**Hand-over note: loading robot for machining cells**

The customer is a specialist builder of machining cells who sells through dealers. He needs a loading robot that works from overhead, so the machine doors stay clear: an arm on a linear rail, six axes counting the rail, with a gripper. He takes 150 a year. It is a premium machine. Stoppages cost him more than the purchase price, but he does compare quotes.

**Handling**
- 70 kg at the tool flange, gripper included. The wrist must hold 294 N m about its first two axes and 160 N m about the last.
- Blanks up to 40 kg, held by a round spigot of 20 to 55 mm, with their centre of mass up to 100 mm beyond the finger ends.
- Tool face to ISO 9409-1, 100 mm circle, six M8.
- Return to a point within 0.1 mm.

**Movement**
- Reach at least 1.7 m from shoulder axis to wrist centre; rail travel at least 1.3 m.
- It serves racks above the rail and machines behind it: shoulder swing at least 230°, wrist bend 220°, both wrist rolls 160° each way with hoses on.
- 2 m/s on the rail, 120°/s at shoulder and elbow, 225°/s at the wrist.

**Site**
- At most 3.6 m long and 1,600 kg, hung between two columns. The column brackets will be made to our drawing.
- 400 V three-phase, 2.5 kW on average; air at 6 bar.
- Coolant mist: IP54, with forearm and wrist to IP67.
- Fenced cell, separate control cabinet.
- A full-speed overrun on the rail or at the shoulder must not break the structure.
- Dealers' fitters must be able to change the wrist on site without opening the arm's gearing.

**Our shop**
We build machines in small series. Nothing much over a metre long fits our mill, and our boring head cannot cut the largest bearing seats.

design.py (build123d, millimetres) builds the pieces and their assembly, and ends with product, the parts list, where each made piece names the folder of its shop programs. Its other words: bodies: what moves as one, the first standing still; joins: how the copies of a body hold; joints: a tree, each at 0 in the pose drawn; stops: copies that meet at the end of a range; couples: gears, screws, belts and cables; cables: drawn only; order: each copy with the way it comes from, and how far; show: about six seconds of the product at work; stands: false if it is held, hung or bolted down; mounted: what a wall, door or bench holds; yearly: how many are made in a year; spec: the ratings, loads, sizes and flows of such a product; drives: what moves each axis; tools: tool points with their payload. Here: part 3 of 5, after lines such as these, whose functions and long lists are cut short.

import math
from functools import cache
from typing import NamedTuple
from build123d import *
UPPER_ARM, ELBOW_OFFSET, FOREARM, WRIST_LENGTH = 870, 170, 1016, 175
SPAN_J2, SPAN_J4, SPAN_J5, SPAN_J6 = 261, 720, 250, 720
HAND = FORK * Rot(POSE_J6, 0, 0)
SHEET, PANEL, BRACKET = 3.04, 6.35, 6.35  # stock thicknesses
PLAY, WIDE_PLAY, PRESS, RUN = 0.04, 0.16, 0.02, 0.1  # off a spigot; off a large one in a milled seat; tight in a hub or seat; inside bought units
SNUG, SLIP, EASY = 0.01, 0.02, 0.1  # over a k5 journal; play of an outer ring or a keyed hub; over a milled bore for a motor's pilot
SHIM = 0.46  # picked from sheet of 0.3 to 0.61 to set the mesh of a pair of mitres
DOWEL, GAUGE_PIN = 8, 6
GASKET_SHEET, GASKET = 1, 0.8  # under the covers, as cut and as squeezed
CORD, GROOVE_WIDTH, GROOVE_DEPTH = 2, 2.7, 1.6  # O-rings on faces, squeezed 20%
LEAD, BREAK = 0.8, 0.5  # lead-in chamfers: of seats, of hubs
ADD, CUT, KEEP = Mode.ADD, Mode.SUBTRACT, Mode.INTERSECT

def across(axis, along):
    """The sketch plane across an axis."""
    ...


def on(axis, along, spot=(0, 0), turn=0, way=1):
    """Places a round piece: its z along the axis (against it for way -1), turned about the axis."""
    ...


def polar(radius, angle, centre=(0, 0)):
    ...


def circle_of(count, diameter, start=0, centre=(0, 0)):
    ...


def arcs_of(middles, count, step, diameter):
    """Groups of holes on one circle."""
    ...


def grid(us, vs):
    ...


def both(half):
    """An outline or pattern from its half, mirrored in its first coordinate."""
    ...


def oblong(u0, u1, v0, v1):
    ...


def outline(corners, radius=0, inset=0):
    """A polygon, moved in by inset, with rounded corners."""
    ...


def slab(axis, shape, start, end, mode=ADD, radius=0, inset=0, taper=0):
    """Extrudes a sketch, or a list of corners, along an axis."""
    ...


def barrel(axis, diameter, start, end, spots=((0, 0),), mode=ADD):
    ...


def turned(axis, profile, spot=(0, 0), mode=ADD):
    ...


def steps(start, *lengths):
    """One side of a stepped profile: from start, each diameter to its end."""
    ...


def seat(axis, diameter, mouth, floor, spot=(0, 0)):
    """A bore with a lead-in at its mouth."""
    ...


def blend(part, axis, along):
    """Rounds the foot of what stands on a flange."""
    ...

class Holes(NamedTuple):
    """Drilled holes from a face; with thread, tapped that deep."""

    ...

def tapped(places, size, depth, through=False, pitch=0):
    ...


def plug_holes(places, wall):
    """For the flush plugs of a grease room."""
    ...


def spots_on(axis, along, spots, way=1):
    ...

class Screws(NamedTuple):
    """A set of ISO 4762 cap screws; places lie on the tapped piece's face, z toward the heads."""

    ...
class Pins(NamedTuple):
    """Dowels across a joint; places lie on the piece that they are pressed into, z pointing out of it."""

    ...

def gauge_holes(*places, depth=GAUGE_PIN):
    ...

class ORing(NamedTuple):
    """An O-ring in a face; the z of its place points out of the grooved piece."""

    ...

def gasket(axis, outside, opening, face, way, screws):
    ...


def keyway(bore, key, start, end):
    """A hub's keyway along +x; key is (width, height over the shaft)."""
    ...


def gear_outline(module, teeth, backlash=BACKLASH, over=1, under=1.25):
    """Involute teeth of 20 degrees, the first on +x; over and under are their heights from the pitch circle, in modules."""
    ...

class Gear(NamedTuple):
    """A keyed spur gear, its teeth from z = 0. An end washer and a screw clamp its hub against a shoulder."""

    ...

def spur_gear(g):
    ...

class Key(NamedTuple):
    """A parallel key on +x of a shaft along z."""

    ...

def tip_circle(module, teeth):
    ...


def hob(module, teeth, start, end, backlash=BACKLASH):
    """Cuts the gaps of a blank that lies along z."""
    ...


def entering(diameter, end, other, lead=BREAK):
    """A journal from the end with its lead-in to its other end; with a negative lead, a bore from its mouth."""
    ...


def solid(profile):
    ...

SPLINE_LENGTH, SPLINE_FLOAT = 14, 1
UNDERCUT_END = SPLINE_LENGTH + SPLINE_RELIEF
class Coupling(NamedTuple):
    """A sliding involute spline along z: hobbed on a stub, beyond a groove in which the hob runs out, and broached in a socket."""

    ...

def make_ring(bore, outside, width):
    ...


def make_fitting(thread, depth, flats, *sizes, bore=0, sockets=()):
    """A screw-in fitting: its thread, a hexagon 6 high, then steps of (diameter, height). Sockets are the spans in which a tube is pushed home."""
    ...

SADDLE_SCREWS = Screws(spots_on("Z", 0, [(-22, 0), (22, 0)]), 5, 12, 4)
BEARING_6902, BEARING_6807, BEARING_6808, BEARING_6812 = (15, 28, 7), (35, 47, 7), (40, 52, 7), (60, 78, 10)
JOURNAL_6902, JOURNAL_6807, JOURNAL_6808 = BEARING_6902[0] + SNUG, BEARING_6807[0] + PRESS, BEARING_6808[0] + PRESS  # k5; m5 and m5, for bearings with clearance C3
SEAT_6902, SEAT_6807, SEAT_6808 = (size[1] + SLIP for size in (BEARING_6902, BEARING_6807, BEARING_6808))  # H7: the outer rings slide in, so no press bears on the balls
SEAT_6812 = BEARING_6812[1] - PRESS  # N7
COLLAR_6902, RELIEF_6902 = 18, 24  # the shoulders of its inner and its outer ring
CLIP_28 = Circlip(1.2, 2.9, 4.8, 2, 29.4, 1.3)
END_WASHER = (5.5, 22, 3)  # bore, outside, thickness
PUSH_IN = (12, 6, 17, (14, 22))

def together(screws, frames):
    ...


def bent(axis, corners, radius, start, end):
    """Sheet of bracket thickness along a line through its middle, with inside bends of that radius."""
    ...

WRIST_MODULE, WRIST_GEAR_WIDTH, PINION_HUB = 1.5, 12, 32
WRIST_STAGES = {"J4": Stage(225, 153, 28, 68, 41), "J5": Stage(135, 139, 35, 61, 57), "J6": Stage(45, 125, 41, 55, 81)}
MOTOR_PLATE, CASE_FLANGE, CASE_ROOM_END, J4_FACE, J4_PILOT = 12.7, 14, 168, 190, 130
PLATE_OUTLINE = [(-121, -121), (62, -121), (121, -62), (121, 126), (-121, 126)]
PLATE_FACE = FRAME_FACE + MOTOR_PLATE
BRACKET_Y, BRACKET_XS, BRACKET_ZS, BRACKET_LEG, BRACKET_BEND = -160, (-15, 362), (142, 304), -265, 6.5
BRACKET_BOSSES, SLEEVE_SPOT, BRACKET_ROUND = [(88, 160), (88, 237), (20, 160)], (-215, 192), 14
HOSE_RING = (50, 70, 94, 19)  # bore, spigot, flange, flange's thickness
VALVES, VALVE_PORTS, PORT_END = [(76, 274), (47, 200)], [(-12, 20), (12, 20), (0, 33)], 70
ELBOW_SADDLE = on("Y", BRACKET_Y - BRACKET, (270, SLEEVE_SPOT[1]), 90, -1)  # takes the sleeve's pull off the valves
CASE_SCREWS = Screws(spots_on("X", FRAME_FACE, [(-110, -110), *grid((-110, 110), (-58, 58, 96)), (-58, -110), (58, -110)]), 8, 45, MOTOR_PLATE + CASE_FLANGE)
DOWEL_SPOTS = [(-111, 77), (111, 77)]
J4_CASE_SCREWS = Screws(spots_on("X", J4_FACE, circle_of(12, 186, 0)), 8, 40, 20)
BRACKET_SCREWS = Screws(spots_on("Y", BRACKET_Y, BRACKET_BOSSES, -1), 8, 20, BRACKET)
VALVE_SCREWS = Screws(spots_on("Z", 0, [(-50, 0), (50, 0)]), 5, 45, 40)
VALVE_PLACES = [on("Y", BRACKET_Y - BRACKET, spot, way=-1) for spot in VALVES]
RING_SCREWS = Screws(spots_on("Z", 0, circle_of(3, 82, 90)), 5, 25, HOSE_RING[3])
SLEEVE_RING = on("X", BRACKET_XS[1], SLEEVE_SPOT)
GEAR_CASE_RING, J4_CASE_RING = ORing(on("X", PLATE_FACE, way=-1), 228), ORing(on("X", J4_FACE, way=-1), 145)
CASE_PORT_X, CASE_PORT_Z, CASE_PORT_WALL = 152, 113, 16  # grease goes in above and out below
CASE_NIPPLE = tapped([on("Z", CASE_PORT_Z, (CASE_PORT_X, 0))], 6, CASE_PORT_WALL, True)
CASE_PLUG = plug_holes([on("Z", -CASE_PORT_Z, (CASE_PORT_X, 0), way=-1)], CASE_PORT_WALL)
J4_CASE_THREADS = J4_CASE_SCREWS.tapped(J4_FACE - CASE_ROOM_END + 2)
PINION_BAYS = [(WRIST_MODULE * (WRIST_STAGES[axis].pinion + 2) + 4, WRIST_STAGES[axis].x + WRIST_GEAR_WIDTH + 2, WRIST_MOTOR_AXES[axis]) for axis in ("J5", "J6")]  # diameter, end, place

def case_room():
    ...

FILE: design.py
def gear_case_casting():
    diameter, end, spot = PINION_BAYS[1]
    with BuildPart() as case:
        slab("X", PLATE_OUTLINE, PLATE_FACE, PLATE_FACE + CASE_FLANGE, radius=12, taper=2)
        turned("X", [(0, PLATE_FACE + 1), (220, PLATE_FACE + 1), (218, CASE_ROOM_END - 4), (204, J4_FACE), (0, J4_FACE)])
        blend(case, "X", PLATE_FACE + CASE_FLANGE)
        barrel("Z", 18, -CASE_PORT_Z, CASE_PORT_Z, [(CASE_PORT_X, 0)])
        barrel("X", diameter + 12, PLATE_FACE + 1, end + 6, [spot])
    return case.part


def make_gear_case():
    with BuildPart() as case:
        add(gear_case_casting())
        add(case_room(), mode=CUT)
        seat("X", J4_PILOT, J4_FACE, CASE_ROOM_END)
        barrel("X", DOWEL, PLATE_FACE, PLATE_FACE + CASE_FLANGE, DOWEL_SPOTS, CUT)
        GEAR_CASE_RING.groove()
        CASE_SCREWS.drill()
        for holes in (J4_CASE_THREADS, CASE_NIPPLE, CASE_PLUG):
            holes.cut()
    return case.part


BRACKET_HOLES = [together(VALVE_SCREWS, VALVE_PLACES).tapped(BRACKET), RING_SCREWS.moved(SLEEVE_RING).tapped(BRACKET), SADDLE_SCREWS.moved(ELBOW_SADDLE).tapped(BRACKET)]
BRACKET_LINE = [(BRACKET_XS[0], BRACKET_Y - BRACKET / 2), (BRACKET_XS[1] - BRACKET / 2, BRACKET_Y - BRACKET / 2), (BRACKET_XS[1] - BRACKET / 2, BRACKET_LEG)]
BRACKET_CORNER = [(BRACKET_LEG, BRACKET_ZS[1] - 62), (BRACKET_LEG, BRACKET_ZS[1]), (BRACKET_Y - 24, BRACKET_ZS[1])]


def make_valve_bracket():
    with BuildPart() as bracket:
        bent("Z", BRACKET_LINE, BRACKET_BEND, *BRACKET_ZS)
        slab("X", BRACKET_CORNER, BRACKET_XS[1] - BRACKET, BRACKET_XS[1], CUT)
        ends = bracket.edges().filter_by(Axis.Y).group_by(Axis.X)[0] + bracket.edges().filter_by(Axis.X).group_by(Axis.Y)[0]
        fillet(ends, BRACKET_ROUND)
        barrel("X", HOSE_RING[1] + 0.5, BRACKET_XS[1] - BRACKET, BRACKET_XS[1], [SLEEVE_SPOT], CUT)
        BRACKET_SCREWS.drill()
        for holes in BRACKET_HOLES:
            holes.cut()
    return bracket.part


def make_valve():
    with BuildPart() as valve:
        slab("Z", oblong(-58, 58, -24, 24), 0, VALVE_SCREWS.grip, radius=3)
        for y in (-16, 0, 16):
            slab("Z", oblong(-42, 42, y - 7.5, y + 7.5), VALVE_SCREWS.grip, 56, radius=2)
        barrel("X", 12, 58, PORT_END, VALVE_PORTS)
        VALVE_SCREWS.drill()
    return valve.part


RING_OUTSIDE = [(HOSE_RING[1], -BRACKET), (HOSE_RING[1], 0), (HOSE_RING[2], 0), (HOSE_RING[2], HOSE_RING[3] - 1), (HOSE_RING[2] - 2, HOSE_RING[3])]
RING_INSIDE = [(HOSE_RING[0] + 8, -BRACKET), (HOSE_RING[0], 4 - BRACKET), (HOSE_RING[0], HOSE_RING[3] - 4), (HOSE_RING[0] + 8, HOSE_RING[3])]


def make_hose_ring():
    with BuildPart() as ring:
        turned("Z", [*RING_OUTSIDE, *RING_INSIDE[::-1]])
        RING_SCREWS.drill()
    return ring.part


# ---------------------------------------------------------------- forearm and its nested shafts
J4_OUTPUT, ADAPTER_END, ROOT_FLANGE, ROOT, ROOT_SPIGOT, CARRIER_SPIGOT, SPIGOT_LENGTH = 255, 295, 22, 170, 124, 70, 5
TUBE, TUBE_WALL, TUBE_END, WAIST, WAIST_X, FOREARM_THROAT, WRIST_JOINT, WRIST_FLANGE, WRIST_SPIGOT = 126, 9, 735, 86, 800, 52, 856, 18, 84
RIB, SPARE_BOSS, GUIDE_BOSSES, BOSS_TOP = 12, 372, (630, 660), 76
SPARE_THREAD, GUIDE_THREAD = 14, 16  # depths; no screw seals the spare hole, so it ends well short of the cored room
J4_INPUT, J4_HOLLOW = 54, 44
TUBE_SEAL, TUBE_SEAL_X = (42, 55, 7), 267
GUIDE_X, GUIDE_RING_Z, GUIDE_FOOT, GUIDE_WIDTH, GUIDE_TURN = 690, 140, 615, 98, 30  # the ring stands clear of the gripper's sweep
HOSE_GUIDE = Rot(GUIDE_TURN, 0, 0)

ADAPTER_SCREWS = Screws(spots_on("X", J4_OUTPUT, circle_of(10, 100, 0)), 8, 40, 25)
ROOT_SCREWS = Screws(spots_on("X", ADAPTER_END, circle_of(12, 150, 15)), 8, 40, ROOT_FLANGE)
WRIST_SCREWS = Screws(spots_on("X", WRIST_JOINT, arcs_of((45, 135, 225, 315), 3, 18, 106), -1), 8, 35, WRIST_FLANGE)
ADAPTER_PIN, ROOT_PIN, WRIST_PIN = Pins([on("X", J4_OUTPUT, (0, 50), way=-1)]), Pins([on("X", ADAPTER_END, (0, 75))]), Pins([on("X", WRIST_JOINT, (53, 0), way=-1)])
HOSE_GUIDE_SCREWS = Screws(spots_on("Z", BOSS_TOP, grid(GUIDE_BOSSES, [0])), 8, 20, BRACKET)
FOREARM_BOSSES = [on("Z", BOSS_TOP, (SPARE_BOSS, 0)), *HOSE_GUIDE_SCREWS.moved(HOSE_GUIDE).places]
GUIDE_RING = on("X", GUIDE_X, (0, GUIDE_RING_Z))
J4_CARRIER_RING, ROOT_RING, TIP_RING = ORing(on("X", J4_OUTPUT), 78), ORing(on("X", ADAPTER_END), 132), ORing(on("X", WRIST_JOINT), 88)
J4_RING_END = 250


def make_j4_reducer_case():
    flange = J4_FACE + J4_CASE_SCREWS.grip
    with BuildPart() as case:
        turned("X", [*steps(CASE_ROOM_END + 2, (J4_PILOT - WIDE_PLAY, J4_FACE), (204, flange + 8)), (182, J4_RING_END), *steps(J4_RING_END, (170, 236), (140, 222), (120, 210), (140, 196), (100, 180), (J4_INPUT + RUN, CASE_ROOM_END + 2))])
        J4_CASE_RING.groove()
        J4_CASE_SCREWS.drill(J4_RING_END - flange)
    return case.part


def make_j4_reducer_carrier():
    end = J4_OUTPUT + SPIGOT_LENGTH - 1
    with BuildPart() as carrier:
        turned("X", [*steps(198, (140 - RUN, 210 - RUN), (120 - RUN, 222 + RUN), (140 - RUN, 237), (168, J4_OUTPUT), (CARRIER_SPIGOT - PLAY, end)), *steps(end, (J4_HOLLOW, 226), (J4_INPUT + 2, 198))])
        J4_CARRIER_RING.groove()
        ADAPTER_SCREWS.tapped().cut()
        ADAPTER_PIN.sockets().cut()
    return carrier.part


REAR_BEARING_XS = [WRIST_STAGES["J4"].x + k * BEARING_6808[2] for k in (0, 1, 2)]  # the faces of the pair that carries the J5 wheel


def make_j4_input_gear():
    stage, floor, end = WRIST_STAGES["J4"], REAR_BEARING_XS[-1], 224
    with BuildPart() as gear:
        slab("Z", gear_outline(WRIST_MODULE, stage.wheel), stage.x, stage.x + WRIST_GEAR_WIDTH)
        turned("Z", solid(steps(stage.x + 1, (62, CASE_ROOM_END + 2 - RUN), (J4_INPUT, 180 + RUN), (64, 186), (J4_INPUT, end))))
        turned("Z", solid([*entering(SEAT_6808, stage.x, floor, -BREAK), *steps(floor, (48, floor + 2), (J4_HOLLOW, end))]), mode=CUT)
    return gear.part


ADAPTER_OUTSIDE = [(ROOT - 2, J4_OUTPUT), (ROOT, J4_OUTPUT + 1), (ROOT, ADAPTER_END - 1), (ROOT - 2, ADAPTER_END)]
ADAPTER_INSIDE = [*entering(CARRIER_SPIGOT, J4_OUTPUT, J4_OUTPUT + SPIGOT_LENGTH, -LEAD), *entering(TUBE_SEAL[1], J4_OUTPUT + SPIGOT_LENGTH, TUBE_SEAL_X, -BREAK),
                  *steps(TUBE_SEAL_X, (TUBE_SEAL[0] + 6, ADAPTER_END - SPIGOT_LENGTH)), *entering(ROOT_SPIGOT, ADAPTER_END, ADAPTER_END - SPIGOT_LENGTH, -LEAD)[::-1]]
ADAPTER_REAMED = [ADAPTER_PIN.seats(), ROOT_PIN.seats(), gauge_holes(on("Z", ROOT / 2, (272, 0)))]


def make_forearm_adapter():
    with BuildPart() as adapter:
        turned("X", [*ADAPTER_OUTSIDE, *ADAPTER_INSIDE[::-1]])
        ADAPTER_SCREWS.drill(ADAPTER_END - SPIGOT_LENGTH - J4_OUTPUT - ADAPTER_SCREWS.grip)
        ROOT_SCREWS.tapped().cut()
        ROOT_RING.groove()
        for holes in ADAPTER_REAMED:
            holes.cut()
    return adapter.part


FOREARM_START = ADAPTER_END - SPIGOT_LENGTH + 1
FOREARM_ROOM = [(0, FOREARM_START - 5), (TUBE - 2 * TUBE_WALL, FOREARM_START - 5), (TUBE - 2 * TUBE_WALL, TUBE_END - 4), (WAIST - 2 * TUBE_WALL - 6, WAIST_X - 4), (FOREARM_THROAT, WRIST_JOINT - WRIST_FLANGE), (FOREARM_THROAT, WRIST_JOINT + 5), (0, WRIST_JOINT + 5)]


def forearm_body():
    root, flange = ADAPTER_END + ROOT_FLANGE, WRIST_JOINT - WRIST_FLANGE
    with BuildPart() as body:
        with BuildSketch():
            with BuildLine():
                Polyline((TUBE_END, TUBE / 2), (root + 4, TUBE / 2), (root, TUBE / 2 + 4), (root, ROOT / 2 - 2), (root - 2, ROOT / 2), (ADAPTER_END, ROOT / 2), (ADAPTER_END, (ROOT_SPIGOT - WIDE_PLAY) / 2), (FOREARM_START, (ROOT_SPIGOT - WIDE_PLAY) / 2),
                         (FOREARM_START, 0), (WRIST_JOINT, 0), (WRIST_JOINT, TUBE / 2), (flange + 2, TUBE / 2), (flange, TUBE / 2 - 2), (flange, WAIST / 2), (WAIST_X, WAIST / 2))
                Spline((WAIST_X, WAIST / 2), (TUBE_END, TUBE / 2), tangents=((-1, 0), (-1, 0)))
            make_face()
        revolve(axis=Axis.X)
        for axis in "YZ":
            slab(axis, oblong(TUBE_END - 5, flange + 5, 3 - TUBE / 2, TUBE / 2 - 3), -RIB / 2, RIB / 2)
        with Locations(*FOREARM_BOSSES):
            Cylinder(12, BOSS_TOP / 2, align=(Align.CENTER, Align.CENTER, Align.MAX))
    return body.part


FOREARM_BOSS_HOLES = [tapped(FOREARM_BOSSES[:1], HOSE_GUIDE_SCREWS.size, SPARE_THREAD), tapped(FOREARM_BOSSES[1:], HOSE_GUIDE_SCREWS.size, GUIDE_THREAD)]
FOREARM_REAMED = [ROOT_PIN.sockets(), WRIST_PIN.sockets()]


def make_forearm():
    with BuildPart() as forearm:
        add(forearm_body())
        turned("X", FOREARM_ROOM, mode=CUT)
        seat("X", WRIST_SPIGOT, WRIST_JOINT, WRIST_JOINT - SPIGOT_LENGTH)
        TIP_RING.groove()
        ROOT_SCREWS.drill()
        WRIST_SCREWS.drill()
        for holes in (*FOREARM_BOSS_HOLES, *FOREARM_REAMED):
            holes.cut()
    return forearm.part


# The wheels run in their own bearings in the gear case, the mitres in theirs in the wrist. Between them two tubes float on splines:
# they carry torque alone, let the forearm grow as it warms, and slide off when the wrist is changed
J5_COUPLING, J6_COUPLING = Coupling(1, 35, 32, 13), Coupling(0.6, 23, 12, 8)
J5_TUBE, J6_TUBE = (42.4, 3.2), (19.05, 3.2)  # diameter, wall
# Gear case and wrist keep their grease, and the forearm between them is dry; its splines are packed with moly paste. At the gear case one lip seal runs on the J5 tube and one between
# the two wheels, and an O-ring on the J5 wheel's nose shuts the way along its spline. At the wrist one lip seal runs on the quill and one on the stem inside it
WHEEL_SEAL, QUILL_SEAL, STEM_SEAL = (15, 24, 7), (38, 50, 7), (15, SEAT_6902, 7)
NOSE_LAND, NOSE_RING, NOSE_LENGTH, SEAL_LEAD = 32, 28, 15, 1  # the land is narrower than the spline, so the O-ring passes the teeth untouched; lead-in for a seal
J5_WHEEL_X, J6_WHEEL_X = WRIST_STAGES["J5"].x, WRIST_STAGES["J6"].x
WHEEL_SEAL_X = J5_WHEEL_X + BEARING_6902[2] + 1 + WHEEL_SEAL[2]
J5_WHEEL_STUB, J6_WHEEL_STUB = REAR_BEARING_XS[-1] + BREAK, WHEEL_SEAL_X + 2
NOSE_START = J5_COUPLING.teeth_from(J5_WHEEL_STUB)[1]
NOSE_END = NOSE_START + NOSE_LENGTH
NOSE_GROOVE = (NOSE_LAND - 2 * GROOVE_DEPTH, NOSE_END - 2 - GROOVE_WIDTH, NOSE_END - 2)  # diameter, from, to
QUILL_STUB, STEM_STUB = 97, 103  # behind the wrist centre
J5_TUBE_XS = (J5_COUPLING.socket_from(J5_WHEEL_STUB), FOREARM - J5_COUPLING.socket_from(QUILL_STUB))
J6_SHAFT_XS = (J6_COUPLING.socket_from(J6_WHEEL_STUB), FOREARM - J6_COUPLING.socket_from(STEM_STUB))
SMALL_TRACK = BEARING_6902[0] - PLAY  # a bearing passes over it without scoring it

J5_WHEEL_OUTSIDE = [*steps(J5_WHEEL_X, (tip_circle(WRIST_MODULE, WRIST_STAGES["J5"].wheel), J5_WHEEL_X + WRIST_GEAR_WIDTH), (43.5, REAR_BEARING_XS[0])),
                    *entering(JOURNAL_6808, J5_WHEEL_STUB, REAR_BEARING_XS[0])[::-1], *J5_COUPLING.stub(J5_WHEEL_STUB), *entering(NOSE_LAND - EASY, NOSE_END, NOSE_START)[::-1]]
J5_WHEEL_INSIDE = [*entering(SEAT_6902, J5_WHEEL_X, J5_WHEEL_X + BEARING_6902[2], -BREAK), *entering(WHEEL_SEAL[1], J5_WHEEL_X + BEARING_6902[2], WHEEL_SEAL_X, -BREAK),
                   *steps(WHEEL_SEAL_X, (WHEEL_SEAL[1] - 2, J6_WHEEL_STUB), (RELIEF_6902, NOSE_END))]
J6_WHEEL_OUTSIDE = [*entering(JOURNAL_6902, PLATE_FACE - BEARING_6902[2], PLATE_FACE),
                    *steps(PLATE_FACE, (COLLAR_6902, J6_WHEEL_X), (tip_circle(WRIST_MODULE, WRIST_STAGES["J6"].wheel), J6_WHEEL_X + WRIST_GEAR_WIDTH), (COLLAR_6902, J5_WHEEL_X)),
                    *steps(J5_WHEEL_X, (JOURNAL_6902, J5_WHEEL_X + BEARING_6902[2])), *entering(SMALL_TRACK, J6_WHEEL_STUB, J5_WHEEL_X + BEARING_6902[2], SEAL_LEAD)[::-1], *J6_COUPLING.stub(J6_WHEEL_STUB)]


def make_j5_wheel():
    with BuildPart() as wheel:
        turned("Z", [*J5_WHEEL_OUTSIDE, *J5_WHEEL_INSIDE[::-1]])
        hob(WRIST_MODULE, WRIST_STAGES["J5"].wheel, J5_WHEEL_X, J5_WHEEL_X + WRIST_GEAR_WIDTH)
        J5_COUPLING.hob(J5_WHEEL_STUB)
        turned("Z", oblong(NOSE_GROOVE[0], NOSE_LAND, *NOSE_GROOVE[1:]), mode=CUT)
    return wheel.part


def make_j6_wheel():
    with BuildPart() as wheel:
        turned("Z", solid(J6_WHEEL_OUTSIDE))
        hob(WRIST_MODULE, WRIST_STAGES["J6"].wheel, J6_WHEEL_X, J6_WHEEL_X + WRIST_GEAR_WIDTH)
        J6_COUPLING.hob(J6_WHEEL_STUB)
    return wheel.part


class ShaftEnd(NamedTuple):
    """A spline socket, turned with its lead-in and undercut and pressed into a tube with retaining compound; z = 0 is its mouth."""

    coupling: Coupling
    head: tuple  # diameter, length
    spigot: tuple  # the tube's bore as ground, length
    tight: float
    bore: float

    def length(self):
        return self.head[1] + self.spigot[1]

    def outside(self):
        return [*entering(self.head[0], 0, self.head[1]), *entering(self.spigot[0] + self.tight, self.length(), self.head[1])[::-1]]

    def lead_in(self):
        return entering(self.bore, 0, SPLINE_LENGTH, (self.bore - self.coupling.mouth()) / 2)

    def inside(self):
        return [*self.lead_in(), *steps(SPLINE_LENGTH, (self.coupling.mouth(), UNDERCUT_END))]

    def tube(self, ends):
        return ends[0] + self.head[1], ends[1] - self.head[1]

    def seats(self, ends):
        return [entering(self.spigot[0], end, end + way * (self.spigot[1] + 3), -0.25) for end, way in zip(self.tube(ends), (1, -1))]


# The fits alone hold 120 N m in the J5 tube and 80 in the J6 shaft, against peaks of 20 and 10
J5_END, J6_END = ShaftEnd(J5_COUPLING, (41.5, 22), (36.4, 25), 0.05, NOSE_LAND), ShaftEnd(J6_COUPLING, (19, 28), (13, 20), 0.03, 12.5)
CHIP_ROOM = Holes([Rot(180, 0, 0)], J6_END.bore, UNDERCUT_END + 3)
SEAL_TRACK = entering(TUBE_SEAL[0], J5_END.tube(J5_TUBE_XS)[0], TUBE_SEAL_X + 5, 0.25)


def make_j5_spline_end():
    """Behind its undercut lies the land for the O-ring."""
    with BuildPart() as end:
        turned("Z", [*J5_END.outside(), *[*J5_END.inside(), *entering(NOSE_LAND, UNDERCUT_END, J5_END.length(), -SEAL_LEAD)][::-1]])
        slab("Z", J5_COUPLING.socket(), 0, SPLINE_LENGTH, CUT)
    return end.part


def make_j6_spline_end():
    with BuildPart() as end:
        turned("Z", solid(J6_END.outside()))
        CHIP_ROOM.cut()
        turned("Z", solid(J6_END.inside()), mode=CUT)
        slab("Z", J6_COUPLING.socket(), 0, SPLINE_LENGTH, CUT)
    return end.part


def long_tube(size, end, xs, track=()):
    first, last = end.tube(xs)
    with BuildPart() as tube:
        turned("Z", [*track, *steps(track[-1][1] if track else first, (size[0], last)), *steps(last, (size[0] - 2 * size[1], first))])
        for seat_ in end.seats(xs):
            turned("Z", solid(seat_), mode=CUT)
    return tube.part


def make_j5_tube():
    return long_tube(J5_TUBE, J5_END, J5_TUBE_XS, SEAL_TRACK)


def make_j6_shaft():
    return long_tube(J6_TUBE, J6_END, J6_SHAFT_XS)


HOSE_GUIDE_LINE = [(GUIDE_FOOT, BOSS_TOP + BRACKET / 2), (GUIDE_X - BRACKET / 2, BOSS_TOP + BRACKET / 2), (GUIDE_X - BRACKET / 2, GUIDE_RING_Z)]
HOSE_GUIDE_NECK = 48


def make_hose_guide():
    with BuildPart() as guide:
        bent("Y", HOSE_GUIDE_LINE, BRACKET_BEND, -HOSE_GUIDE_NECK / 2, HOSE_GUIDE_NECK / 2)
        barrel("X", GUIDE_WIDTH, GUIDE_X - BRACKET, GUIDE_X, [(0, GUIDE_RING_Z)])
        barrel("X", HOSE_RING[1] + 0.5, GUIDE_X - BRACKET, GUIDE_X, [(0, GUIDE_RING_Z)], CUT)
        HOSE_GUIDE_SCREWS.drill()
        RING_SCREWS.moved(GUIDE_RING).tapped(BRACKET).cut()
    return guide.part


# ---------------------------------------------------------------- wrist (the origin is the wrist centre)
BODY_START, BODY_FLANGE = WRIST_JOINT - FOREARM, 25
NECK_ROWS = [(-136, 88, 88, 40), (-122, 78, 68, 20), (-106, 74, 68, 12), (-20, 74, 68, 12)]  # x, width, height, corner
NECK_POCKETS, NECK_POCKET_DEPTH = [oblong(-119, -92, -22, 22), oblong(-82, -42, -18, 18)], 1.5  # on both sides, with a rib between

BODY_DRUM, BODY_ROOM, BODY_SIDE, BODY_DISC, DISC_FACE, DISC_THICK = 96, 76, 38, 148, -48, 18
CHEEK, CHEEK_YS, J5_PILOT = 200, (-75, -52), 152
BLOCK_XS, BLOCK_END, BLOCK_HALF, NECK_ROOM = (77, 105), 68, 78, 36
LAY_X, NOSE, NOSE_ROOM, CASE_YS, CHAMBER_FLOOR = 75, 50, 41, (42, 73, 97), 78
CASE_OUTLINE = [(-63, -14), (-36, -51), (102, -51), (128, -14), (128, 14), (102, 51), (-36, 51), (-63, 14)]
CROSS_TEETH, LAY_TEETH, CROSS_GEAR_Y = 53, 47, 80
# The mitres of the quill, the stem and the wrist shafts are pressed on at the bench, and come in with their bearings in a sleeve; a shim under its flange sets the mesh.
# The sleeves and their shafts are drawn along z from the apex of their mitres
INPUT_SEAT, CROSS_SEAT, LAY_SEAT = on("X", 0, way=-1), on("Y", 0), on("Y", 0, (LAY_X, 0))
INPUT_SPIGOT, INPUT_GUIDED, INPUT_FLOOR, INPUT_FLANGE, INPUT_END, INPUT_CORE = 56, 75, 149, 76, 155.5, 50
FRONT_BEARING_ZS, STEM_BEARING_ZS, BEARING_YS = (46, 81), (51, 86), (28, 55)
SLEEVE_SPIGOT, SLEEVE_START, SLEEVE_END, SLEEVE_COLLAR, BODY_CEILING = 40, 26, 62, (36, 66), 24
LAY_FLOOR, LAY_FLANGE, LAY_END, LAY_CORE = 66, (62, 46), 71, 34
SUPPORT_Y, SUPPORT_RELIEF, FORK_SEAL, FORK_SEAL_Y, FORK_LIP = 48, (82, 60), (60, 72, 4), 43.5, 66
CIRCLIP_Y, STEM_CIRCLIP_Z = BEARING_YS[1] + BEARING_6902[2], STEM_BEARING_ZS[1] + BEARING_6902[2]
J6_PILOT, J6_PILOT_DEPTH, J6_ROOM, J6_OUTPUT = 80, 4, 42, 157
TOOL_FLANGE, TOOL_PILOT, TOOL_PILOT_DEPTH, TOOL_CIRCLE = 125, 63, 6, 100  # ISO 9409-1-100-6-M8
J6_SPIGOT = 50

J5_CARRIER_SCREWS = Screws(spots_on("Y", DISC_FACE, arcs_of((90, 270), 4, 14, 125)), 8, 30, DISC_THICK)
J5_CASE_SCREWS = Screws(spots_on("Y", CHEEK_YS[0], circle_of(12, 172, 15), -1), 6, 30, 16)
J5_CARRIER_PIN, FLANGE_PIN = Pins([on("Y", DISC_FACE, (62.5, 0), way=-1)]), Pins([on("X", J6_OUTPUT, polar(39, 30), way=-1)])
INPUT_SLEEVE_SCREWS = Screws(spots_on("Z", INPUT_FLOOR, circle_of(4, 66, 45)), 4, 16, INPUT_END - INPUT_FLOOR)
SLEEVE_SCREWS = Screws(spots_on("Z", BODY_SIDE, circle_of(4, 50, 45)), 4, 35, SLEEVE_END - BODY_SIDE)
LAY_SCREWS = Screws(spots_on("Z", LAY_FLOOR, circle_of(2, 50, 90)), 4, 16, LAY_END - LAY_FLOOR)
WRIST_COVER_SCREWS = Screws(spots_on("Y", CASE_YS[2], [(-54, 0), (119, 0), *grid((-31, 33, 97), (-42, 42))]), 6, 12, SHEET, GASKET)
J6_CASE_CIRCLE = 124  # of 14 holes. Friction under twelve screws holds 840 N m, against a peak of 600 and the brake's 770; a diamond pin in one of its two dowel holes backs it up
J6_CASE_SCREWS = Screws(spots_on("X", BLOCK_XS[1], arcs_of((45, 135, 225, 315), 3, 22.5, J6_CASE_CIRCLE)), 6, 30, 18)
J6_CASE_PINS = Pins(spots_on("X", BLOCK_XS[1], circle_of(2, J6_CASE_CIRCLE, 90)))
FLANGE_SCREWS = Screws(spots_on("X", J6_OUTPUT, circle_of(12, 78, 15)), 6, 20, 11)
BODY_PLUGS = plug_holes([Rot(0, angle, 0) * Pos(0, -10, BODY_DRUM / 2) for angle in (45, 135)], 13)
FORK_PLUGS = plug_holes([on("Z", way * CASE_OUTLINE[5][1], (65, 86), way=way) for way in (1, -1)], 18)
J5_CARRIER_RING, J6_CASE_RING = ORing(on("Y", DISC_FACE), 90), ORing(on("X", BLOCK_XS[1], way=-1), 90)


class Mitre(NamedTuple):
    """A catalogue mitre gear about +z, the apex of its cones on the origin; straight teeth"""

    module: float
    teeth: int
    face: float
    hub: float
    back: float
    bore: float
    key: tuple
    washer: tuple  # that clamps it on a reducer's input: bore, outside, thickness

    def cone(self):
        """Also the pitch radius of the spur gear that the back cone unrolls to."""
        return self.module * self.teeth / math.sqrt(2)

    def front(self):
        """The flat face inside the toes of its teeth."""
        return (self.cone() + MITRE_RECESS * self.module) * (1 - self.face / self.cone()) / math.sqrt(2)

    def end_screw(self):
        return Screws(spots_on("Z", self.front() + BREAK, [(0, 0)], -1), 5, 12, self.washer[2] + BREAK)


MITRE_RECESS = 1.6  # of the front face under the pitch cone, in modules
# At J6's peak the first small pair carries 10 N m, which is 920 MPa on its flanks
LARGE_MITRE = Mitre(2, 26, 8, 38, FRONT_BEARING_ZS[0], 25 - SNUG, (8, 1.9), (5.5, 28, 4))
SMALL_MITRE = Mitre(2, 18, 8, 22, SLEEVE_START, 12 - SNUG, (4, 1.5), (5.5, 16, 3))
TUBE_KEY, SHAFT_KEY, GEAR_KEY = Key(8, 5, 16, 9.4, 36.5), Key(4, 4, 10, 3.5, 20), Key(5, 5, 12, 4.5, 77.5)  # the first is of the low form, for a hollow shaft


def mitre_nose(g, start):
    return entering(round(g.bore) + SNUG, start, g.back)


@cache
def make_mitre(g):
    cone = g.cone()
    base, toe = cone * math.cos(math.radians(20)), 1 - g.face / cone
    involute = lambda r: math.tan(angle := math.acos(min(base / r, 1))) - angle
    gap = lambda r: (math.pi * g.module / 2 + 0.12) / (2 * cone) - involute(cone) + involute(r)
    radii = [cone + g.module * h for h in (-1.25, -0.6, 0, 0.55, 1.2)]
    flank = [(r * math.sin(gap(r)), r * math.cos(gap(r)) - cone) for r in radii]
    heel = lambda across_, up, size: Vector(cone + up, across_ * math.sqrt(2), cone - up) * (size / math.sqrt(2))
    corner = lambda up, size: (2 * heel(0, up, size).X, heel(0, up, size).Z)
    front, rear = corner(-MITRE_RECESS * g.module, toe), corner(-2.2 * g.module, 1)
    with BuildPart() as gear:
        turned("Z", [(g.bore, front[1]), front, corner(g.module, toe), corner(g.module, 1), rear, (g.hub, rear[1]), (g.hub, g.back), (g.bore, g.back)])
        cutter = Solid.make_loft([Wire.make_polygon([heel(*p, size) for p in both(flank)]) for size in (toe - 0.1, 1.1)], ruled=True)
        with PolarLocations(0, g.teeth, 180 / g.teeth):
            add(cutter, mode=CUT)
        keyway(round(g.bore), g.key, 0, g.back)
    return gear.part


@cache
def body_room():
    with BuildPart() as room:
        turned("Y", [(0, DISC_FACE - 5), (BODY_ROOM - 4, DISC_FACE - 5), (BODY_ROOM - 4, 20), (BODY_ROOM - 14, BODY_CEILING), (SLEEVE_SPIGOT - 5, BODY_CEILING), (SLEEVE_SPIGOT - 5, BODY_SIDE + 5), (0, BODY_SIDE + 5)])
        turned("X", [(0, BODY_START - 10), *steps(BODY_START - 10, (INPUT_CORE, -INPUT_GUIDED), (INPUT_SPIGOT + 2, -5)), (0, -5)])
    return room.part


def body_outside():
    with BuildPart() as body:
        turned("X", [(0, BODY_START - SPIGOT_LENGTH + 1), *steps(BODY_START - SPIGOT_LENGTH + 1, (WRIST_SPIGOT - PLAY, BODY_START), (TUBE, BODY_START + BODY_FLANGE - 2)), (TUBE - 4, BODY_START + BODY_FLANGE), (0, BODY_START + BODY_FLANGE)])
        loft([across("X", x) * outline(oblong(-w / 2, w / 2, -h / 2, h / 2), r) for x, w, h, r in NECK_ROWS], ruled=True)
        for pocket, side in grid(NECK_POCKETS, (-1, 1)):
            slab("Z", pocket, side * (NECK_ROWS[-1][2] / 2 - NECK_POCKET_DEPTH), side * NECK_ROWS[0][2] / 2, CUT, 6)
        turned("Y", [(0, DISC_FACE), (BODY_DISC, DISC_FACE), (BODY_DISC, DISC_FACE + DISC_THICK - 2), (BODY_DISC - 4, DISC_FACE + DISC_THICK), (BODY_DRUM + 6, DISC_FACE + DISC_THICK), (BODY_DRUM, DISC_FACE + DISC_THICK + 3),
                     (BODY_DRUM, BODY_SIDE - 3), (BODY_DRUM - 6, BODY_SIDE), (0, BODY_SIDE)])
    return body.part


BODY_HOLES = [WRIST_SCREWS.moved(Pos(-FOREARM, 0, 0)).tapped(BODY_FLANGE), INPUT_SLEEVE_SCREWS.moved(INPUT_SEAT).tapped(), SLEEVE_SCREWS.moved(CROSS_SEAT).tapped(BODY_SIDE - BODY_CEILING), BODY_PLUGS]
BODY_REAMED = [WRIST_PIN.moved(Pos(-FOREARM, 0, 0)).seats(), J5_CARRIER_PIN.seats(), gauge_holes(on("Z", -BODY_DISC / 2, (0, DISC_FACE + DISC_THICK / 2), way=-1))]


def make_wrist_body():
    with BuildPart() as body:
        add(body_outside())
        add(body_room(), mode=CUT)
        barrel("X", INPUT_FLANGE + 1, BODY_START - SPIGOT_LENGTH, -INPUT_FLOOR, mode=CUT)
        seat("X", INPUT_SPIGOT, -INPUT_FLOOR, -INPUT_GUIDED)
        seat("Y", BODY_ROOM, DISC_FACE, DISC_FACE + SPIGOT_LENGTH)
        seat("Y", SLEEVE_SPIGOT, BODY_SIDE, BODY_CEILING)
        J5_CARRIER_SCREWS.drill()
        for holes in (*BODY_HOLES, *BODY_REAMED):
            holes.cut()
    return body.part


def chamber_outline():
    with BuildSketch(mode=Mode.PRIVATE) as sketch:
        Circle(WRIST_MODULE * (CROSS_TEETH / 2 + 1) + 2)
        with Locations((LAY_X, 0)):
            Circle(WRIST_MODULE * (LAY_TEETH / 2 + 1) + 2)
        add(outline(oblong(0, LAY_X, -30, 30)))
    return sketch.sketch


@cache
def fork_room():
    with BuildPart() as room:
        slab("Y", chamber_outline(), CHAMBER_FLOOR, CASE_YS[2] + 5)
        turned("Y", [(0, CASE_YS[0] - 1), *steps(CASE_YS[0] - 1, (FORK_LIP, SUPPORT_Y + 3), (BEARING_6812[1] - 5, CHAMBER_FLOOR)), (0, CHAMBER_FLOOR)])
        barrel("Y", J5_PILOT - 5, CHEEK_YS[0] - 5, CHEEK_YS[1] + 1)
        turned("Y", solid(steps(-6, (NOSE_ROOM, BEARING_YS[0] - 3), (LAY_CORE, CHAMBER_FLOOR))), (LAY_X, 0))
        slab("X", oblong(-J6_ROOM / 2, BEARING_YS[0] - 3, -NOSE_ROOM / 2, NOSE_ROOM / 2), BLOCK_XS[0] + 7, BLOCK_XS[1] + 5, radius=5)
        slab("X", oblong(-6, BEARING_YS[0] - 3, -NOSE_ROOM / 2, NOSE_ROOM / 2), LAY_X, BLOCK_XS[0] + 8)
    return room.part


def fork_outside():
    back, front = BLOCK_XS
    swing = SPAN_J5 / 2
    with BuildPart() as fork:
        slab("X", oblong(CHEEK_YS[0], BLOCK_END, -BLOCK_HALF, BLOCK_HALF), back, front, radius=10)
        for side in (-1, 1):  # room for the neck at each end of the swing
            with Locations(Rot(0, side * (180 - swing), 0)):
                with Locations((0, -0.5, 0)):
                    Box(300, 2 * CASE_YS[0] - 3, 2 * NECK_ROOM, mode=CUT)
        with BuildSketch() as cheek:
            Circle(CHEEK / 2)
            add(outline([polar(CHEEK / 2, -76), (front - 1, 2 - BLOCK_HALF), (front - 1, BLOCK_HALF - 2), polar(CHEEK / 2, 76)]))
        slab("Y", cheek.sketch, *CHEEK_YS)
        barrel("Y", NOSE, -14, CASE_YS[0] + 1, [(LAY_X, 0)])
        slab("Y", CASE_OUTLINE, CASE_YS[0], CASE_YS[2], radius=8)
        slab("Y", oblong(front, 140, -60, 60), CASE_YS[0], CASE_YS[1], CUT)
    return fork.part


FORK_HOLES = [J5_CASE_SCREWS.tapped(), WRIST_COVER_SCREWS.tapped(), J6_CASE_SCREWS.tapped(), LAY_SCREWS.moved(LAY_SEAT).tapped(), FORK_PLUGS]
FORK_REAMED = [J6_CASE_PINS.first().seats(), gauge_holes(on("Z", -CHEEK / 2, (0, sum(CHEEK_YS) / 2), way=-1), on("Z", -BLOCK_HALF, (sum(BLOCK_XS) / 2, 52), way=-1))]


def lay_flange(inset=0):
    with BuildSketch(mode=Mode.PRIVATE) as sketch:
        SlotOverall(*[size - 2 * inset for size in LAY_FLANGE], rotation=90)
    return sketch.sketch


def make_wrist_fork():
    with BuildPart() as fork:
        add(fork_outside())
        add(fork_room(), mode=CUT)
        seat("Y", J5_PILOT, *CHEEK_YS)
        barrel("Y", SUPPORT_RELIEF[0], SUPPORT_RELIEF[1], CHAMBER_FLOOR, mode=CUT)
        seat("Y", SEAT_6812, SUPPORT_RELIEF[1], SUPPORT_Y)
        seat("Y", FORK_SEAL[1], SUPPORT_Y, FORK_SEAL_Y)
        slab("Y", Pos(LAY_X, 0) * lay_flange(-0.5), LAY_FLOOR, CHAMBER_FLOOR, CUT)
        seat("Y", SLEEVE_SPIGOT, LAY_FLOOR, SLEEVE_START - 1, (LAY_X, 0))
        seat("X", J6_PILOT, BLOCK_XS[1], BLOCK_XS[1] - J6_PILOT_DEPTH)
        for holes in (*FORK_HOLES, *FORK_REAMED):
            holes.cut()
    return fork.part


def make_wrist_cover():
    with BuildPart() as cover:
        slab("Y", CASE_OUTLINE, CASE_YS[2], CASE_YS[2] + SHEET, radius=8)
        WRIST_COVER_SCREWS.drill()
    return cover.part


def make_wrist_gasket():
    return gasket("Y", outline(CASE_OUTLINE, 8), chamber_outline(), CASE_YS[2], 1, WRIST_COVER_SCREWS)


FRONT_BEARING_ENDS = [z + BEARING_6807[2] for z in FRONT_BEARING_ZS]
QUILL_SEAL_Z, STEM_SEAL_Z = FRONT_BEARING_ENDS[1] + 2, STEM_CIRCLIP_Z + CLIP_28.slot  # their open sides: on a shoulder; on the circlip
INPUT_OUTSIDE = [*entering(INPUT_SPIGOT - PLAY, FRONT_BEARING_ZS[0], INPUT_FLOOR + SHIM, LEAD), *steps(INPUT_FLOOR + SHIM, (INPUT_FLANGE, INPUT_END))]
INPUT_INSIDE = [*entering(SEAT_6807, FRONT_BEARING_ZS[0], FRONT_BEARING_ENDS[0], -BREAK), *steps(FRONT_BEARING_ENDS[0], (44, FRONT_BEARING_ZS[1])),
                *entering(SEAT_6807, QUILL_SEAL_Z, FRONT_BEARING_ZS[1], -BREAK)[::-1], *entering(QUILL_SEAL[1], QUILL_STUB + 2, QUILL_SEAL_Z, -BREAK)[::-1], (QUILL_SEAL[1] + 2 * BREAK, INPUT_END)]
QUILL_OUTSIDE = [*mitre_nose(LARGE_MITRE, SMALL_MITRE.back + 1), *entering(JOURNAL_6807, FRONT_BEARING_ZS[0], FRONT_BEARING_ENDS[1]), *entering(QUILL_SEAL[0], QUILL_STUB, FRONT_BEARING_ENDS[1], SEAL_LEAD)[::-1],
                 *J5_COUPLING.stub(QUILL_STUB)]
QUILL_INSIDE = [*steps(QUILL_OUTSIDE[0][1], (15.5, STEM_BEARING_ZS[0] - 3), (RELIEF_6902, STEM_BEARING_ZS[0])), *entering(SEAT_6902, QUILL_OUTSIDE[-1][1], STEM_BEARING_ZS[0], -BREAK)[::-1]]
MITRE_NOSE = mitre_nose(SMALL_MITRE, 13.5)
STEM_OUTSIDE = [*MITRE_NOSE, *steps(SMALL_MITRE.back, (BEARING_6902[0] - RUN, STEM_BEARING_ZS[0]), (JOURNAL_6902, STEM_BEARING_ZS[0] + BEARING_6902[2]), (COLLAR_6902, STEM_BEARING_ZS[1])),
                *steps(STEM_BEARING_ZS[1], (JOURNAL_6902, STEM_CIRCLIP_Z)), *entering(SMALL_TRACK, STEM_STUB, STEM_CIRCLIP_Z, SEAL_LEAD)[::-1], *J6_COUPLING.stub(STEM_STUB)]


def make_input_sleeve():
    with BuildPart() as sleeve:
        turned("Z", [*INPUT_OUTSIDE, *INPUT_INSIDE[::-1]])
        INPUT_SLEEVE_SCREWS.drill()
    return sleeve.part


def make_j5_quill():
    """It carries the large mitre, and inside it the bearings of the J6 stem."""
    with BuildPart() as quill:
        turned("Z", [*QUILL_OUTSIDE, *QUILL_INSIDE[::-1]])
        barrel("Z", CLIP_28.groove, STEM_CIRCLIP_Z, STEM_CIRCLIP_Z + CLIP_28.slot, mode=CUT)
        J5_COUPLING.hob(QUILL_STUB)
        TUBE_KEY.cut()
    return quill.part


def make_j6_stem():
    with BuildPart() as stem:
        turned("Z", solid(STEM_OUTSIDE))
        J6_COUPLING.hob(STEM_STUB)
        SHAFT_KEY.cut()
    return stem.part


SLEEVE_JOURNAL = BEARING_6812[0] - SLIP  # it slides into the support bearing, and lines the fork up before the reducer's screws are tightened
SLEEVE_OUTSIDE = [*entering(SLEEVE_SPIGOT - PLAY, SLEEVE_START, BODY_SIDE + SHIM, LEAD), *entering(SLEEVE_JOURNAL, BODY_SIDE + SHIM, SUPPORT_Y + BEARING_6812[2] + BREAK, LEAD),
                  *steps(SUPPORT_Y + BEARING_6812[2] + BREAK, (BEARING_6812[0] + 5, SLEEVE_END), SLEEVE_COLLAR)]
LAY_OUTSIDE = [*entering(SLEEVE_SPIGOT - PLAY, SLEEVE_START, LAY_FLOOR + SHIM, LEAD), *steps(LAY_FLOOR + SHIM, (LAY_FLANGE[0] + 1, LAY_END))]


def sleeve_bore(end):
    return [*steps(SLEEVE_START, (RELIEF_6902, BEARING_YS[0])), *entering(SEAT_6902, end, BEARING_YS[0], -BREAK)[::-1]]


def shaft_sleeve(outside, screws):
    with BuildPart(mode=Mode.PRIVATE) as sleeve:
        turned("Z", [*outside, *sleeve_bore(outside[-1][1])[::-1]])
        barrel("Z", CLIP_28.groove, CIRCLIP_Y, CIRCLIP_Y + CLIP_28.slot, mode=CUT)
        screws.drill()
    return sleeve.part


def make_bearing_sleeve():
    return shaft_sleeve(SLEEVE_OUTSIDE, SLEEVE_SCREWS)


def make_lay_sleeve():
    with BuildPart() as sleeve:
        add(shaft_sleeve(LAY_OUTSIDE, LAY_SCREWS))
        slab("Z", lay_flange(), SLEEVE_START, LAY_END, KEEP)
    return sleeve.part


def shim(shape, spigot, screws):
    face = screws.places[0].position.Z
    with BuildPart() as sheet:
        slab("Z", shape, face, face + SHIM)
        barrel("Z", spigot + BREAK, face, face + SHIM, mode=CUT)
        screws.drill()
    return sheet.part


def make_input_shim():
    return shim(Circle(INPUT_FLANGE / 2), INPUT_SPIGOT, INPUT_SLEEVE_SCREWS)


def make_sleeve_shim():
    return shim(Circle(BEARING_6812[0] / 2 - LEAD), SLEEVE_SPIGOT, SLEEVE_SCREWS)


def make_lay_shim():
    return shim(lay_flange(), SLEEVE_SPIGOT, LAY_SCREWS)


CROSS_GEAR = Gear(WRIST_MODULE, CROSS_TEETH, WRIST_GEAR_WIDTH, BEARING_6902[0], (GEAR_KEY.width, 2), (26, 10), 6, END_WASHER[1] + 1)
LAY_GEAR = CROSS_GEAR._replace(teeth=LAY_TEETH)
GEAR_SPACER = (15.5, 18.5, CROSS_GEAR_Y - CROSS_GEAR.hub[1] - CIRCLIP_Y)
GEAR_SCREW = Screws([Pos(0, 0, CROSS_GEAR_Y + CROSS_GEAR.end - BREAK)], 5, 12, END_WASHER[2] + BREAK)
WRIST_SHAFT = [*MITRE_NOSE, *entering(JOURNAL_6902, SMALL_MITRE.back, BEARING_YS[0] + BEARING_6902[2]), *steps(BEARING_YS[0] + BEARING_6902[2], (COLLAR_6902, BEARING_YS[1]), (JOURNAL_6902, CIRCLIP_Y + BREAK)),
               *entering(CROSS_GEAR.bore - SLIP, GEAR_SCREW.places[0].position.Z, CIRCLIP_Y + BREAK)[::-1]]


def make_wrist_shaft():
    with BuildPart() as shaft:
        turned("Z", solid(WRIST_SHAFT))
        SHAFT_KEY.cut()
        GEAR_KEY.cut()
        GEAR_SCREW.tapped().cut()
    return shaft.part


def make_gear_spacer():
    return make_ring(*GEAR_SPACER)


def make_cross_gear():
    return spur_gear(CROSS_GEAR)


def make_lay_gear():
    return spur_gear(LAY_GEAR)


def make_j5_reducer_case():
    face, flange = CHEEK_YS[0], CHEEK_YS[0] - J5_CASE_SCREWS.grip
    with BuildPart() as case:
        turned("Y", [(0, -121), (140, -121), *steps(-114, (156, flange), (186, face), (J5_PILOT - WIDE_PLAY, -64)), *steps(-64, (136, -80), (118, -92), (136, -110)), (0, -110)])
        J5_CASE_SCREWS.drill()
    return case.part


def make_j5_reducer_carrier():
    end = DISC_FACE + SPIGOT_LENGTH - 1
    with BuildPart() as carrier:
        turned("Y", [*steps(-108, (136 - RUN, -92 - RUN), (118 - RUN, -80 + RUN), (136 - RUN, -63), (146, DISC_FACE), (BODY_ROOM - PLAY, end)), *steps(end, (LARGE_MITRE.hub + 2, -50), (30 + RUN, -60), (44, -96), (30 + RUN, -108))])
        J5_CARRIER_RING.groove()
        J5_CARRIER_SCREWS.tapped().cut()
        J5_CARRIER_PIN.sockets().cut()
    return carrier.part


def stub_shaft(mitre, *sizes):
    """A reducer's input about +z, keyed for a mitre gear whose apex is the origin. The gear slides on and an end screw clamps it against the shoulder, so no press bears on the reducer."""
    start, diameter = mitre.front() + BREAK, mitre.bore - SLIP
    with BuildPart() as shaft:
        turned("Z", solid([*entering(diameter, start, mitre.back), *steps(mitre.back, *sizes)]))
        slab("Z", oblong(diameter / 2 - 1, round(diameter) / 2 + mitre.key[1], -mitre.key[0] / 2, mitre.key[0] / 2), start + 1, mitre.back - 1)
        mitre.end_screw().tapped().cut()
    return shaft.part


def make_large_mitre_washer():
    return make_ring(*LARGE_MITRE.washer)


def make_small_mitre_washer():
    return make_ring(*SMALL_MITRE.washer)


def make_j5_reducer_input():
    return stub_shaft(LARGE_MITRE, (30, 60 + RUN), (42, 96 - RUN), (30, 108))


def make_j6_reducer_case():
    face = BLOCK_XS[1]
    with BuildPart() as case:
        turned("X", [*steps(face - J6_PILOT_DEPTH + 1, (J6_PILOT - PLAY, face), (138, face + J6_CASE_SCREWS.grip), (112, J6_OUTPUT - 3)), *steps(J6_OUTPUT - 3, (100, 138), (86, 128), (100, 112), (17 + RUN, face - J6_PILOT_DEPTH + 1))])
        J6_CASE_RING.groove()
        J6_CASE_SCREWS.drill()
        J6_CASE_PINS.sockets(J6_CASE_SCREWS.grip - 2).cut()
    return case.part


def make_j6_reducer_carrier():
    end = J6_OUTPUT + SPIGOT_LENGTH - 1
    with BuildPart() as carrier:
        turned("X", [*steps(118, (100 - RUN, 128 - RUN), (86 - RUN, 138 + RUN), (100 - RUN, J6_OUTPUT), (J6_SPIGOT - PLAY, end)), (0, end), (0, 140), (26, 140), (26, 118)])
        FLANGE_SCREWS.tapped().cut()
        FLANGE_PIN.sockets().cut()
    return carrier.part


def make_j6_reducer_input():
    return stub_shaft(SMALL_MITRE, (21, 27 - RUN), (17, 37 + RUN), (24, 63))


# ---------------------------------------------------------------- tool flange and gripper
PLATE_END, ADAPTER_PLATE, GRIPPER_PILOT = 200, 226, 72
GRIPPER_DRUM, GRIPPER_STEP, GRIPPER, GRIPPER_FLAT, GRIPPER_HEIGHT = 220, 48, 272, 100, 90
JAW_WIDTH, JAW_FLOOR, JAW_TOP, JAW_RS, JAW_STROKE, JAW_ANGLES = 44, 58, 96, (24, 108), 25, (60, 180, 300)
FINGER_BASE, FINGER_HEIGHT, PRONG_WIDTH, PRONG_RS, FINGER_RS = 30, 152, 18, (7, 28), (15, 112)
GRIP = HAND * on("X", PLATE_END)

TOOL_SCREWS = Screws(spots_on("X", WRIST_LENGTH, circle_of(6, TOOL_CIRCLE, 0)), 8, 30, 16)
GRIPPER_SCREWS = Screws(spots_on("Z", 0, circle_of(3, 184, 0)), 10, 80, 64)
FINGER_SCREWS = Screws(spots_on("Z", JAW_TOP, [(56, 0), (92, 0)]), 10, 35, 19)
FINGER_PINS = Pins(spots_on("Z", JAW_TOP, [(34, 0), (74, 0)], -1))
HAUNCH, SERRATIONS, SERRATION_PITCH, SERRATION_DEPTH = (13, 30), 18, 3, 1  # behind the prong's root; across its face
# The saddle takes the sleeve's pull off the fittings. It stands beside a flat of the gripper and lets the bundle off sideways: with J5 at either end the sleeve passes 25 mm or more from the forearm
PLATE_FLAT, HAND_FLAT, SADDLE_PLATE, SADDLE_PLATE_HALF, SADDLE_PLATE_XS, SADDLE_X = 111, 240, 7.94, 20, (181, 272), 240
SADDLE_SIDE = Rot(HAND_FLAT, 0, 0)
HAND_SADDLE = on("Y", PLATE_FLAT + SADDLE_PLATE, (SADDLE_X, 0), 180)
SADDLE_PLATE_SCREWS = Screws(spots_on("Y", PLATE_FLAT, grid([(SADDLE_PLATE_XS[0] + PLATE_END) / 2], (-11, 11))), 6, 20, SADDLE_PLATE)
FLANGE_OUTSIDE = [(TOOL_FLANGE - 2, J6_OUTPUT), (TOOL_FLANGE, J6_OUTPUT + 1), (TOOL_FLANGE, WRIST_LENGTH - 1), (TOOL_FLANGE - 2, WRIST_LENGTH)]
FLANGE_INSIDE = [(J6_SPIGOT + 2 * LEAD, J6_OUTPUT), *steps(J6_OUTPUT + LEAD, (J6_SPIGOT, WRIST_LENGTH - TOOL_PILOT_DEPTH), (TOOL_PILOT, WRIST_LENGTH - LEAD)), (TOOL_PILOT + 2 * LEAD, WRIST_LENGTH)]
PLATE_OUTSIDE = [(TOOL_PILOT - PLAY - 2 * LEAD, WRIST_LENGTH - 5), *steps(WRIST_LENGTH - 5 + LEAD, (TOOL_PILOT - PLAY, WRIST_LENGTH)), (ADAPTER_PLATE - 12, WRIST_LENGTH), (ADAPTER_PLATE, WRIST_LENGTH + 6), (ADAPTER_PLATE, PLATE_END)]
PLATE_INSIDE = [*steps(WRIST_LENGTH - 5, (40, PLATE_END - 4), (GRIPPER_PILOT, PLATE_END - LEAD)), (GRIPPER_PILOT + 2 * LEAD, PLATE_END)]
PORT_Z, PORT_ANGLES, PORT_REACH, PORT_OUTLET = 22, (275, 308), 15, 22  # air to open and to close
GRIPPER_PORTS = tapped([Rot(0, 0, angle) * Pos(GRIPPER_DRUM / 2, 0, PORT_Z) * Rot(0, 90, 0) * Rot(0, 0, -90) for angle in PORT_ANGLES], 12, 9, pitch=1.5)
TOOL_DOWEL = polar(TOOL_CIRCLE / 2, 90)
TOOL_PIN = Pins([on("X", WRIST_LENGTH, TOOL_DOWEL)])
FLANGE_REAMED = [FLANGE_PIN.seats(), gauge_holes(on("Z", -TOOL_FLANGE / 2, ((J6_OUTPUT + WRIST_LENGTH) / 2, 0), way=-1))]


def make_tool_flange():
    with BuildPart() as flange:
        turned("X", [*FLANGE_OUTSIDE, *FLANGE_INSIDE[::-1]])
        FLANGE_SCREWS.drill(WRIST_LENGTH - J6_OUTPUT - FLANGE_SCREWS.grip)
        TOOL_SCREWS.tapped(WRIST_LENGTH - J6_OUTPUT).cut()
        barrel("X", DOWEL, J6_OUTPUT, WRIST_LENGTH, [TOOL_DOWEL], CUT)
        for holes in FLANGE_REAMED:
            holes.cut()
    return flange.part


GRIPPER_THREADS = GRIPPER_SCREWS.moved(on("X", PLATE_END)).tapped(PLATE_END - WRIST_LENGTH)
PLATE_SADDLE_THREADS = SADDLE_PLATE_SCREWS.moved(SADDLE_SIDE).tapped()
SADDLE_THREADS = SADDLE_SCREWS.moved(HAND_SADDLE).tapped(SADDLE_PLATE)


def make_gripper_plate():
    with BuildPart() as plate:
        turned("X", [*PLATE_OUTSIDE, *PLATE_INSIDE[::-1]])
        TOOL_SCREWS.drill(PLATE_END - WRIST_LENGTH - TOOL_SCREWS.grip)
        slab("X", Rot(0, 0, HAND_FLAT) * outline(oblong(PLATE_FLAT, ADAPTER_PLATE, -PLATE_FLAT, PLATE_FLAT)), WRIST_LENGTH, PLATE_END, CUT)
        GRIPPER_THREADS.cut()
        PLATE_SADDLE_THREADS.cut()
        barrel("X", DOWEL, WRIST_LENGTH, PLATE_END, [TOOL_DOWEL], CUT)
    return plate.part


def make_saddle_plate():
    with BuildPart() as plate:
        slab("Y", oblong(*SADDLE_PLATE_XS, -SADDLE_PLATE_HALF, SADDLE_PLATE_HALF), PLATE_FLAT, PLATE_FLAT + SADDLE_PLATE, radius=5)
        SADDLE_PLATE_SCREWS.drill()
        SADDLE_THREADS.cut()
    return plate.part


def jaw_section(play):
    half = JAW_WIDTH / 2 + play
    return both([(half + 8, JAW_FLOOR - play), (half + 8, JAW_FLOOR + 14 + play), (half, JAW_FLOOR + 14 + play), (half, JAW_TOP)])


def make_gripper_body():
    with BuildPart() as slot:
        slab("X", jaw_section(RUN / 2), JAW_RS[0] - 2, GRIPPER)
        slab("Z", oblong(50, 70 + JAW_STROKE, -8, 8), JAW_FLOOR - 10, JAW_FLOOR)  # the wedge hook's way, which ends the stroke
        barrel("X", 9, GRIPPER / 2 - 14, GRIPPER / 2, grid((-38, 38), (JAW_FLOOR + 2, JAW_FLOOR + 22)))  # the screws of its guides
    with BuildPart() as flat:
        slab("Z", oblong(GRIPPER_FLAT + 5, GRIPPER, -GRIPPER, GRIPPER), GRIPPER_STEP - 14, GRIPPER_HEIGHT)
        slab("Z", oblong(GRIPPER_FLAT, GRIPPER, -GRIPPER, GRIPPER), GRIPPER_STEP + 8, GRIPPER_STEP + 14)
        slab("Z", oblong(83, GRIPPER, -9, 9), GRIPPER_SCREWS.grip, GRIPPER_HEIGHT, radius=8)
        slab("Z", oblong(94, GRIPPER, 36, 46), 4, GRIPPER_STEP + 4)  # sensor groove
    with BuildPart() as body:
        turned("Z", [(0, -3), *steps(-3, (GRIPPER_PILOT - PLAY, 0), (GRIPPER_DRUM, GRIPPER_STEP - 14)), (GRIPPER, GRIPPER_STEP), (GRIPPER, GRIPPER_HEIGHT), (0, GRIPPER_HEIGHT)])
        with PolarLocations(0, 3):
            add(flat.part, mode=CUT)
        with PolarLocations(0, 3, JAW_ANGLES[0]):
            add(slot.part, mode=CUT)
        GRIPPER_SCREWS.drill()
        GRIPPER_PORTS.cut()
    return body.part


def make_air_elbow():
    with BuildPart() as elbow:
        add(make_fitting(*PUSH_IN))
        barrel("X", 17, -8, PORT_OUTLET, [(0, PORT_REACH)])
    return elbow.part


def make_gripper_jaw():
    with BuildPart() as jaw:
        slab("X", jaw_section(0), *JAW_RS)
        slab("Z", oblong(50, 70, -7.5, 7.5), JAW_FLOOR - 9, JAW_FLOOR)
        FINGER_SCREWS.tapped().cut()
        FINGER_PINS.sockets().cut()
    return jaw.part


FINGER_TOP = JAW_TOP + FINGER_HEIGHT
FINGER_SHOULDER = JAW_TOP + FINGER_BASE
FINGER_SIDE = [(FINGER_RS[0], JAW_TOP), (FINGER_RS[1], JAW_TOP), (FINGER_RS[1], FINGER_SHOULDER), (PRONG_RS[1] + HAUNCH[0], FINGER_SHOULDER), (PRONG_RS[1], FINGER_SHOULDER + HAUNCH[1]), (PRONG_RS[1], FINGER_TOP - 16),
               (PRONG_RS[0] + 7, FINGER_TOP), (PRONG_RS[0], FINGER_TOP), (PRONG_RS[0], FINGER_SHOULDER + 8), (FINGER_RS[0], FINGER_SHOULDER)]
SERRATION_ZS = [FINGER_TOP - SERRATION_PITCH * (k + 1) for k in range(SERRATIONS)]


def finger_outline():
    with BuildSketch(mode=Mode.PRIVATE) as sketch:
        add(outline(FINGER_SIDE))
        fillet([v for v in sketch.vertices() if any(math.dist((v.X, v.Y), FINGER_SIDE[k]) < 0.1 for k in (3, 4, 9))], 9)
    return sketch.sketch
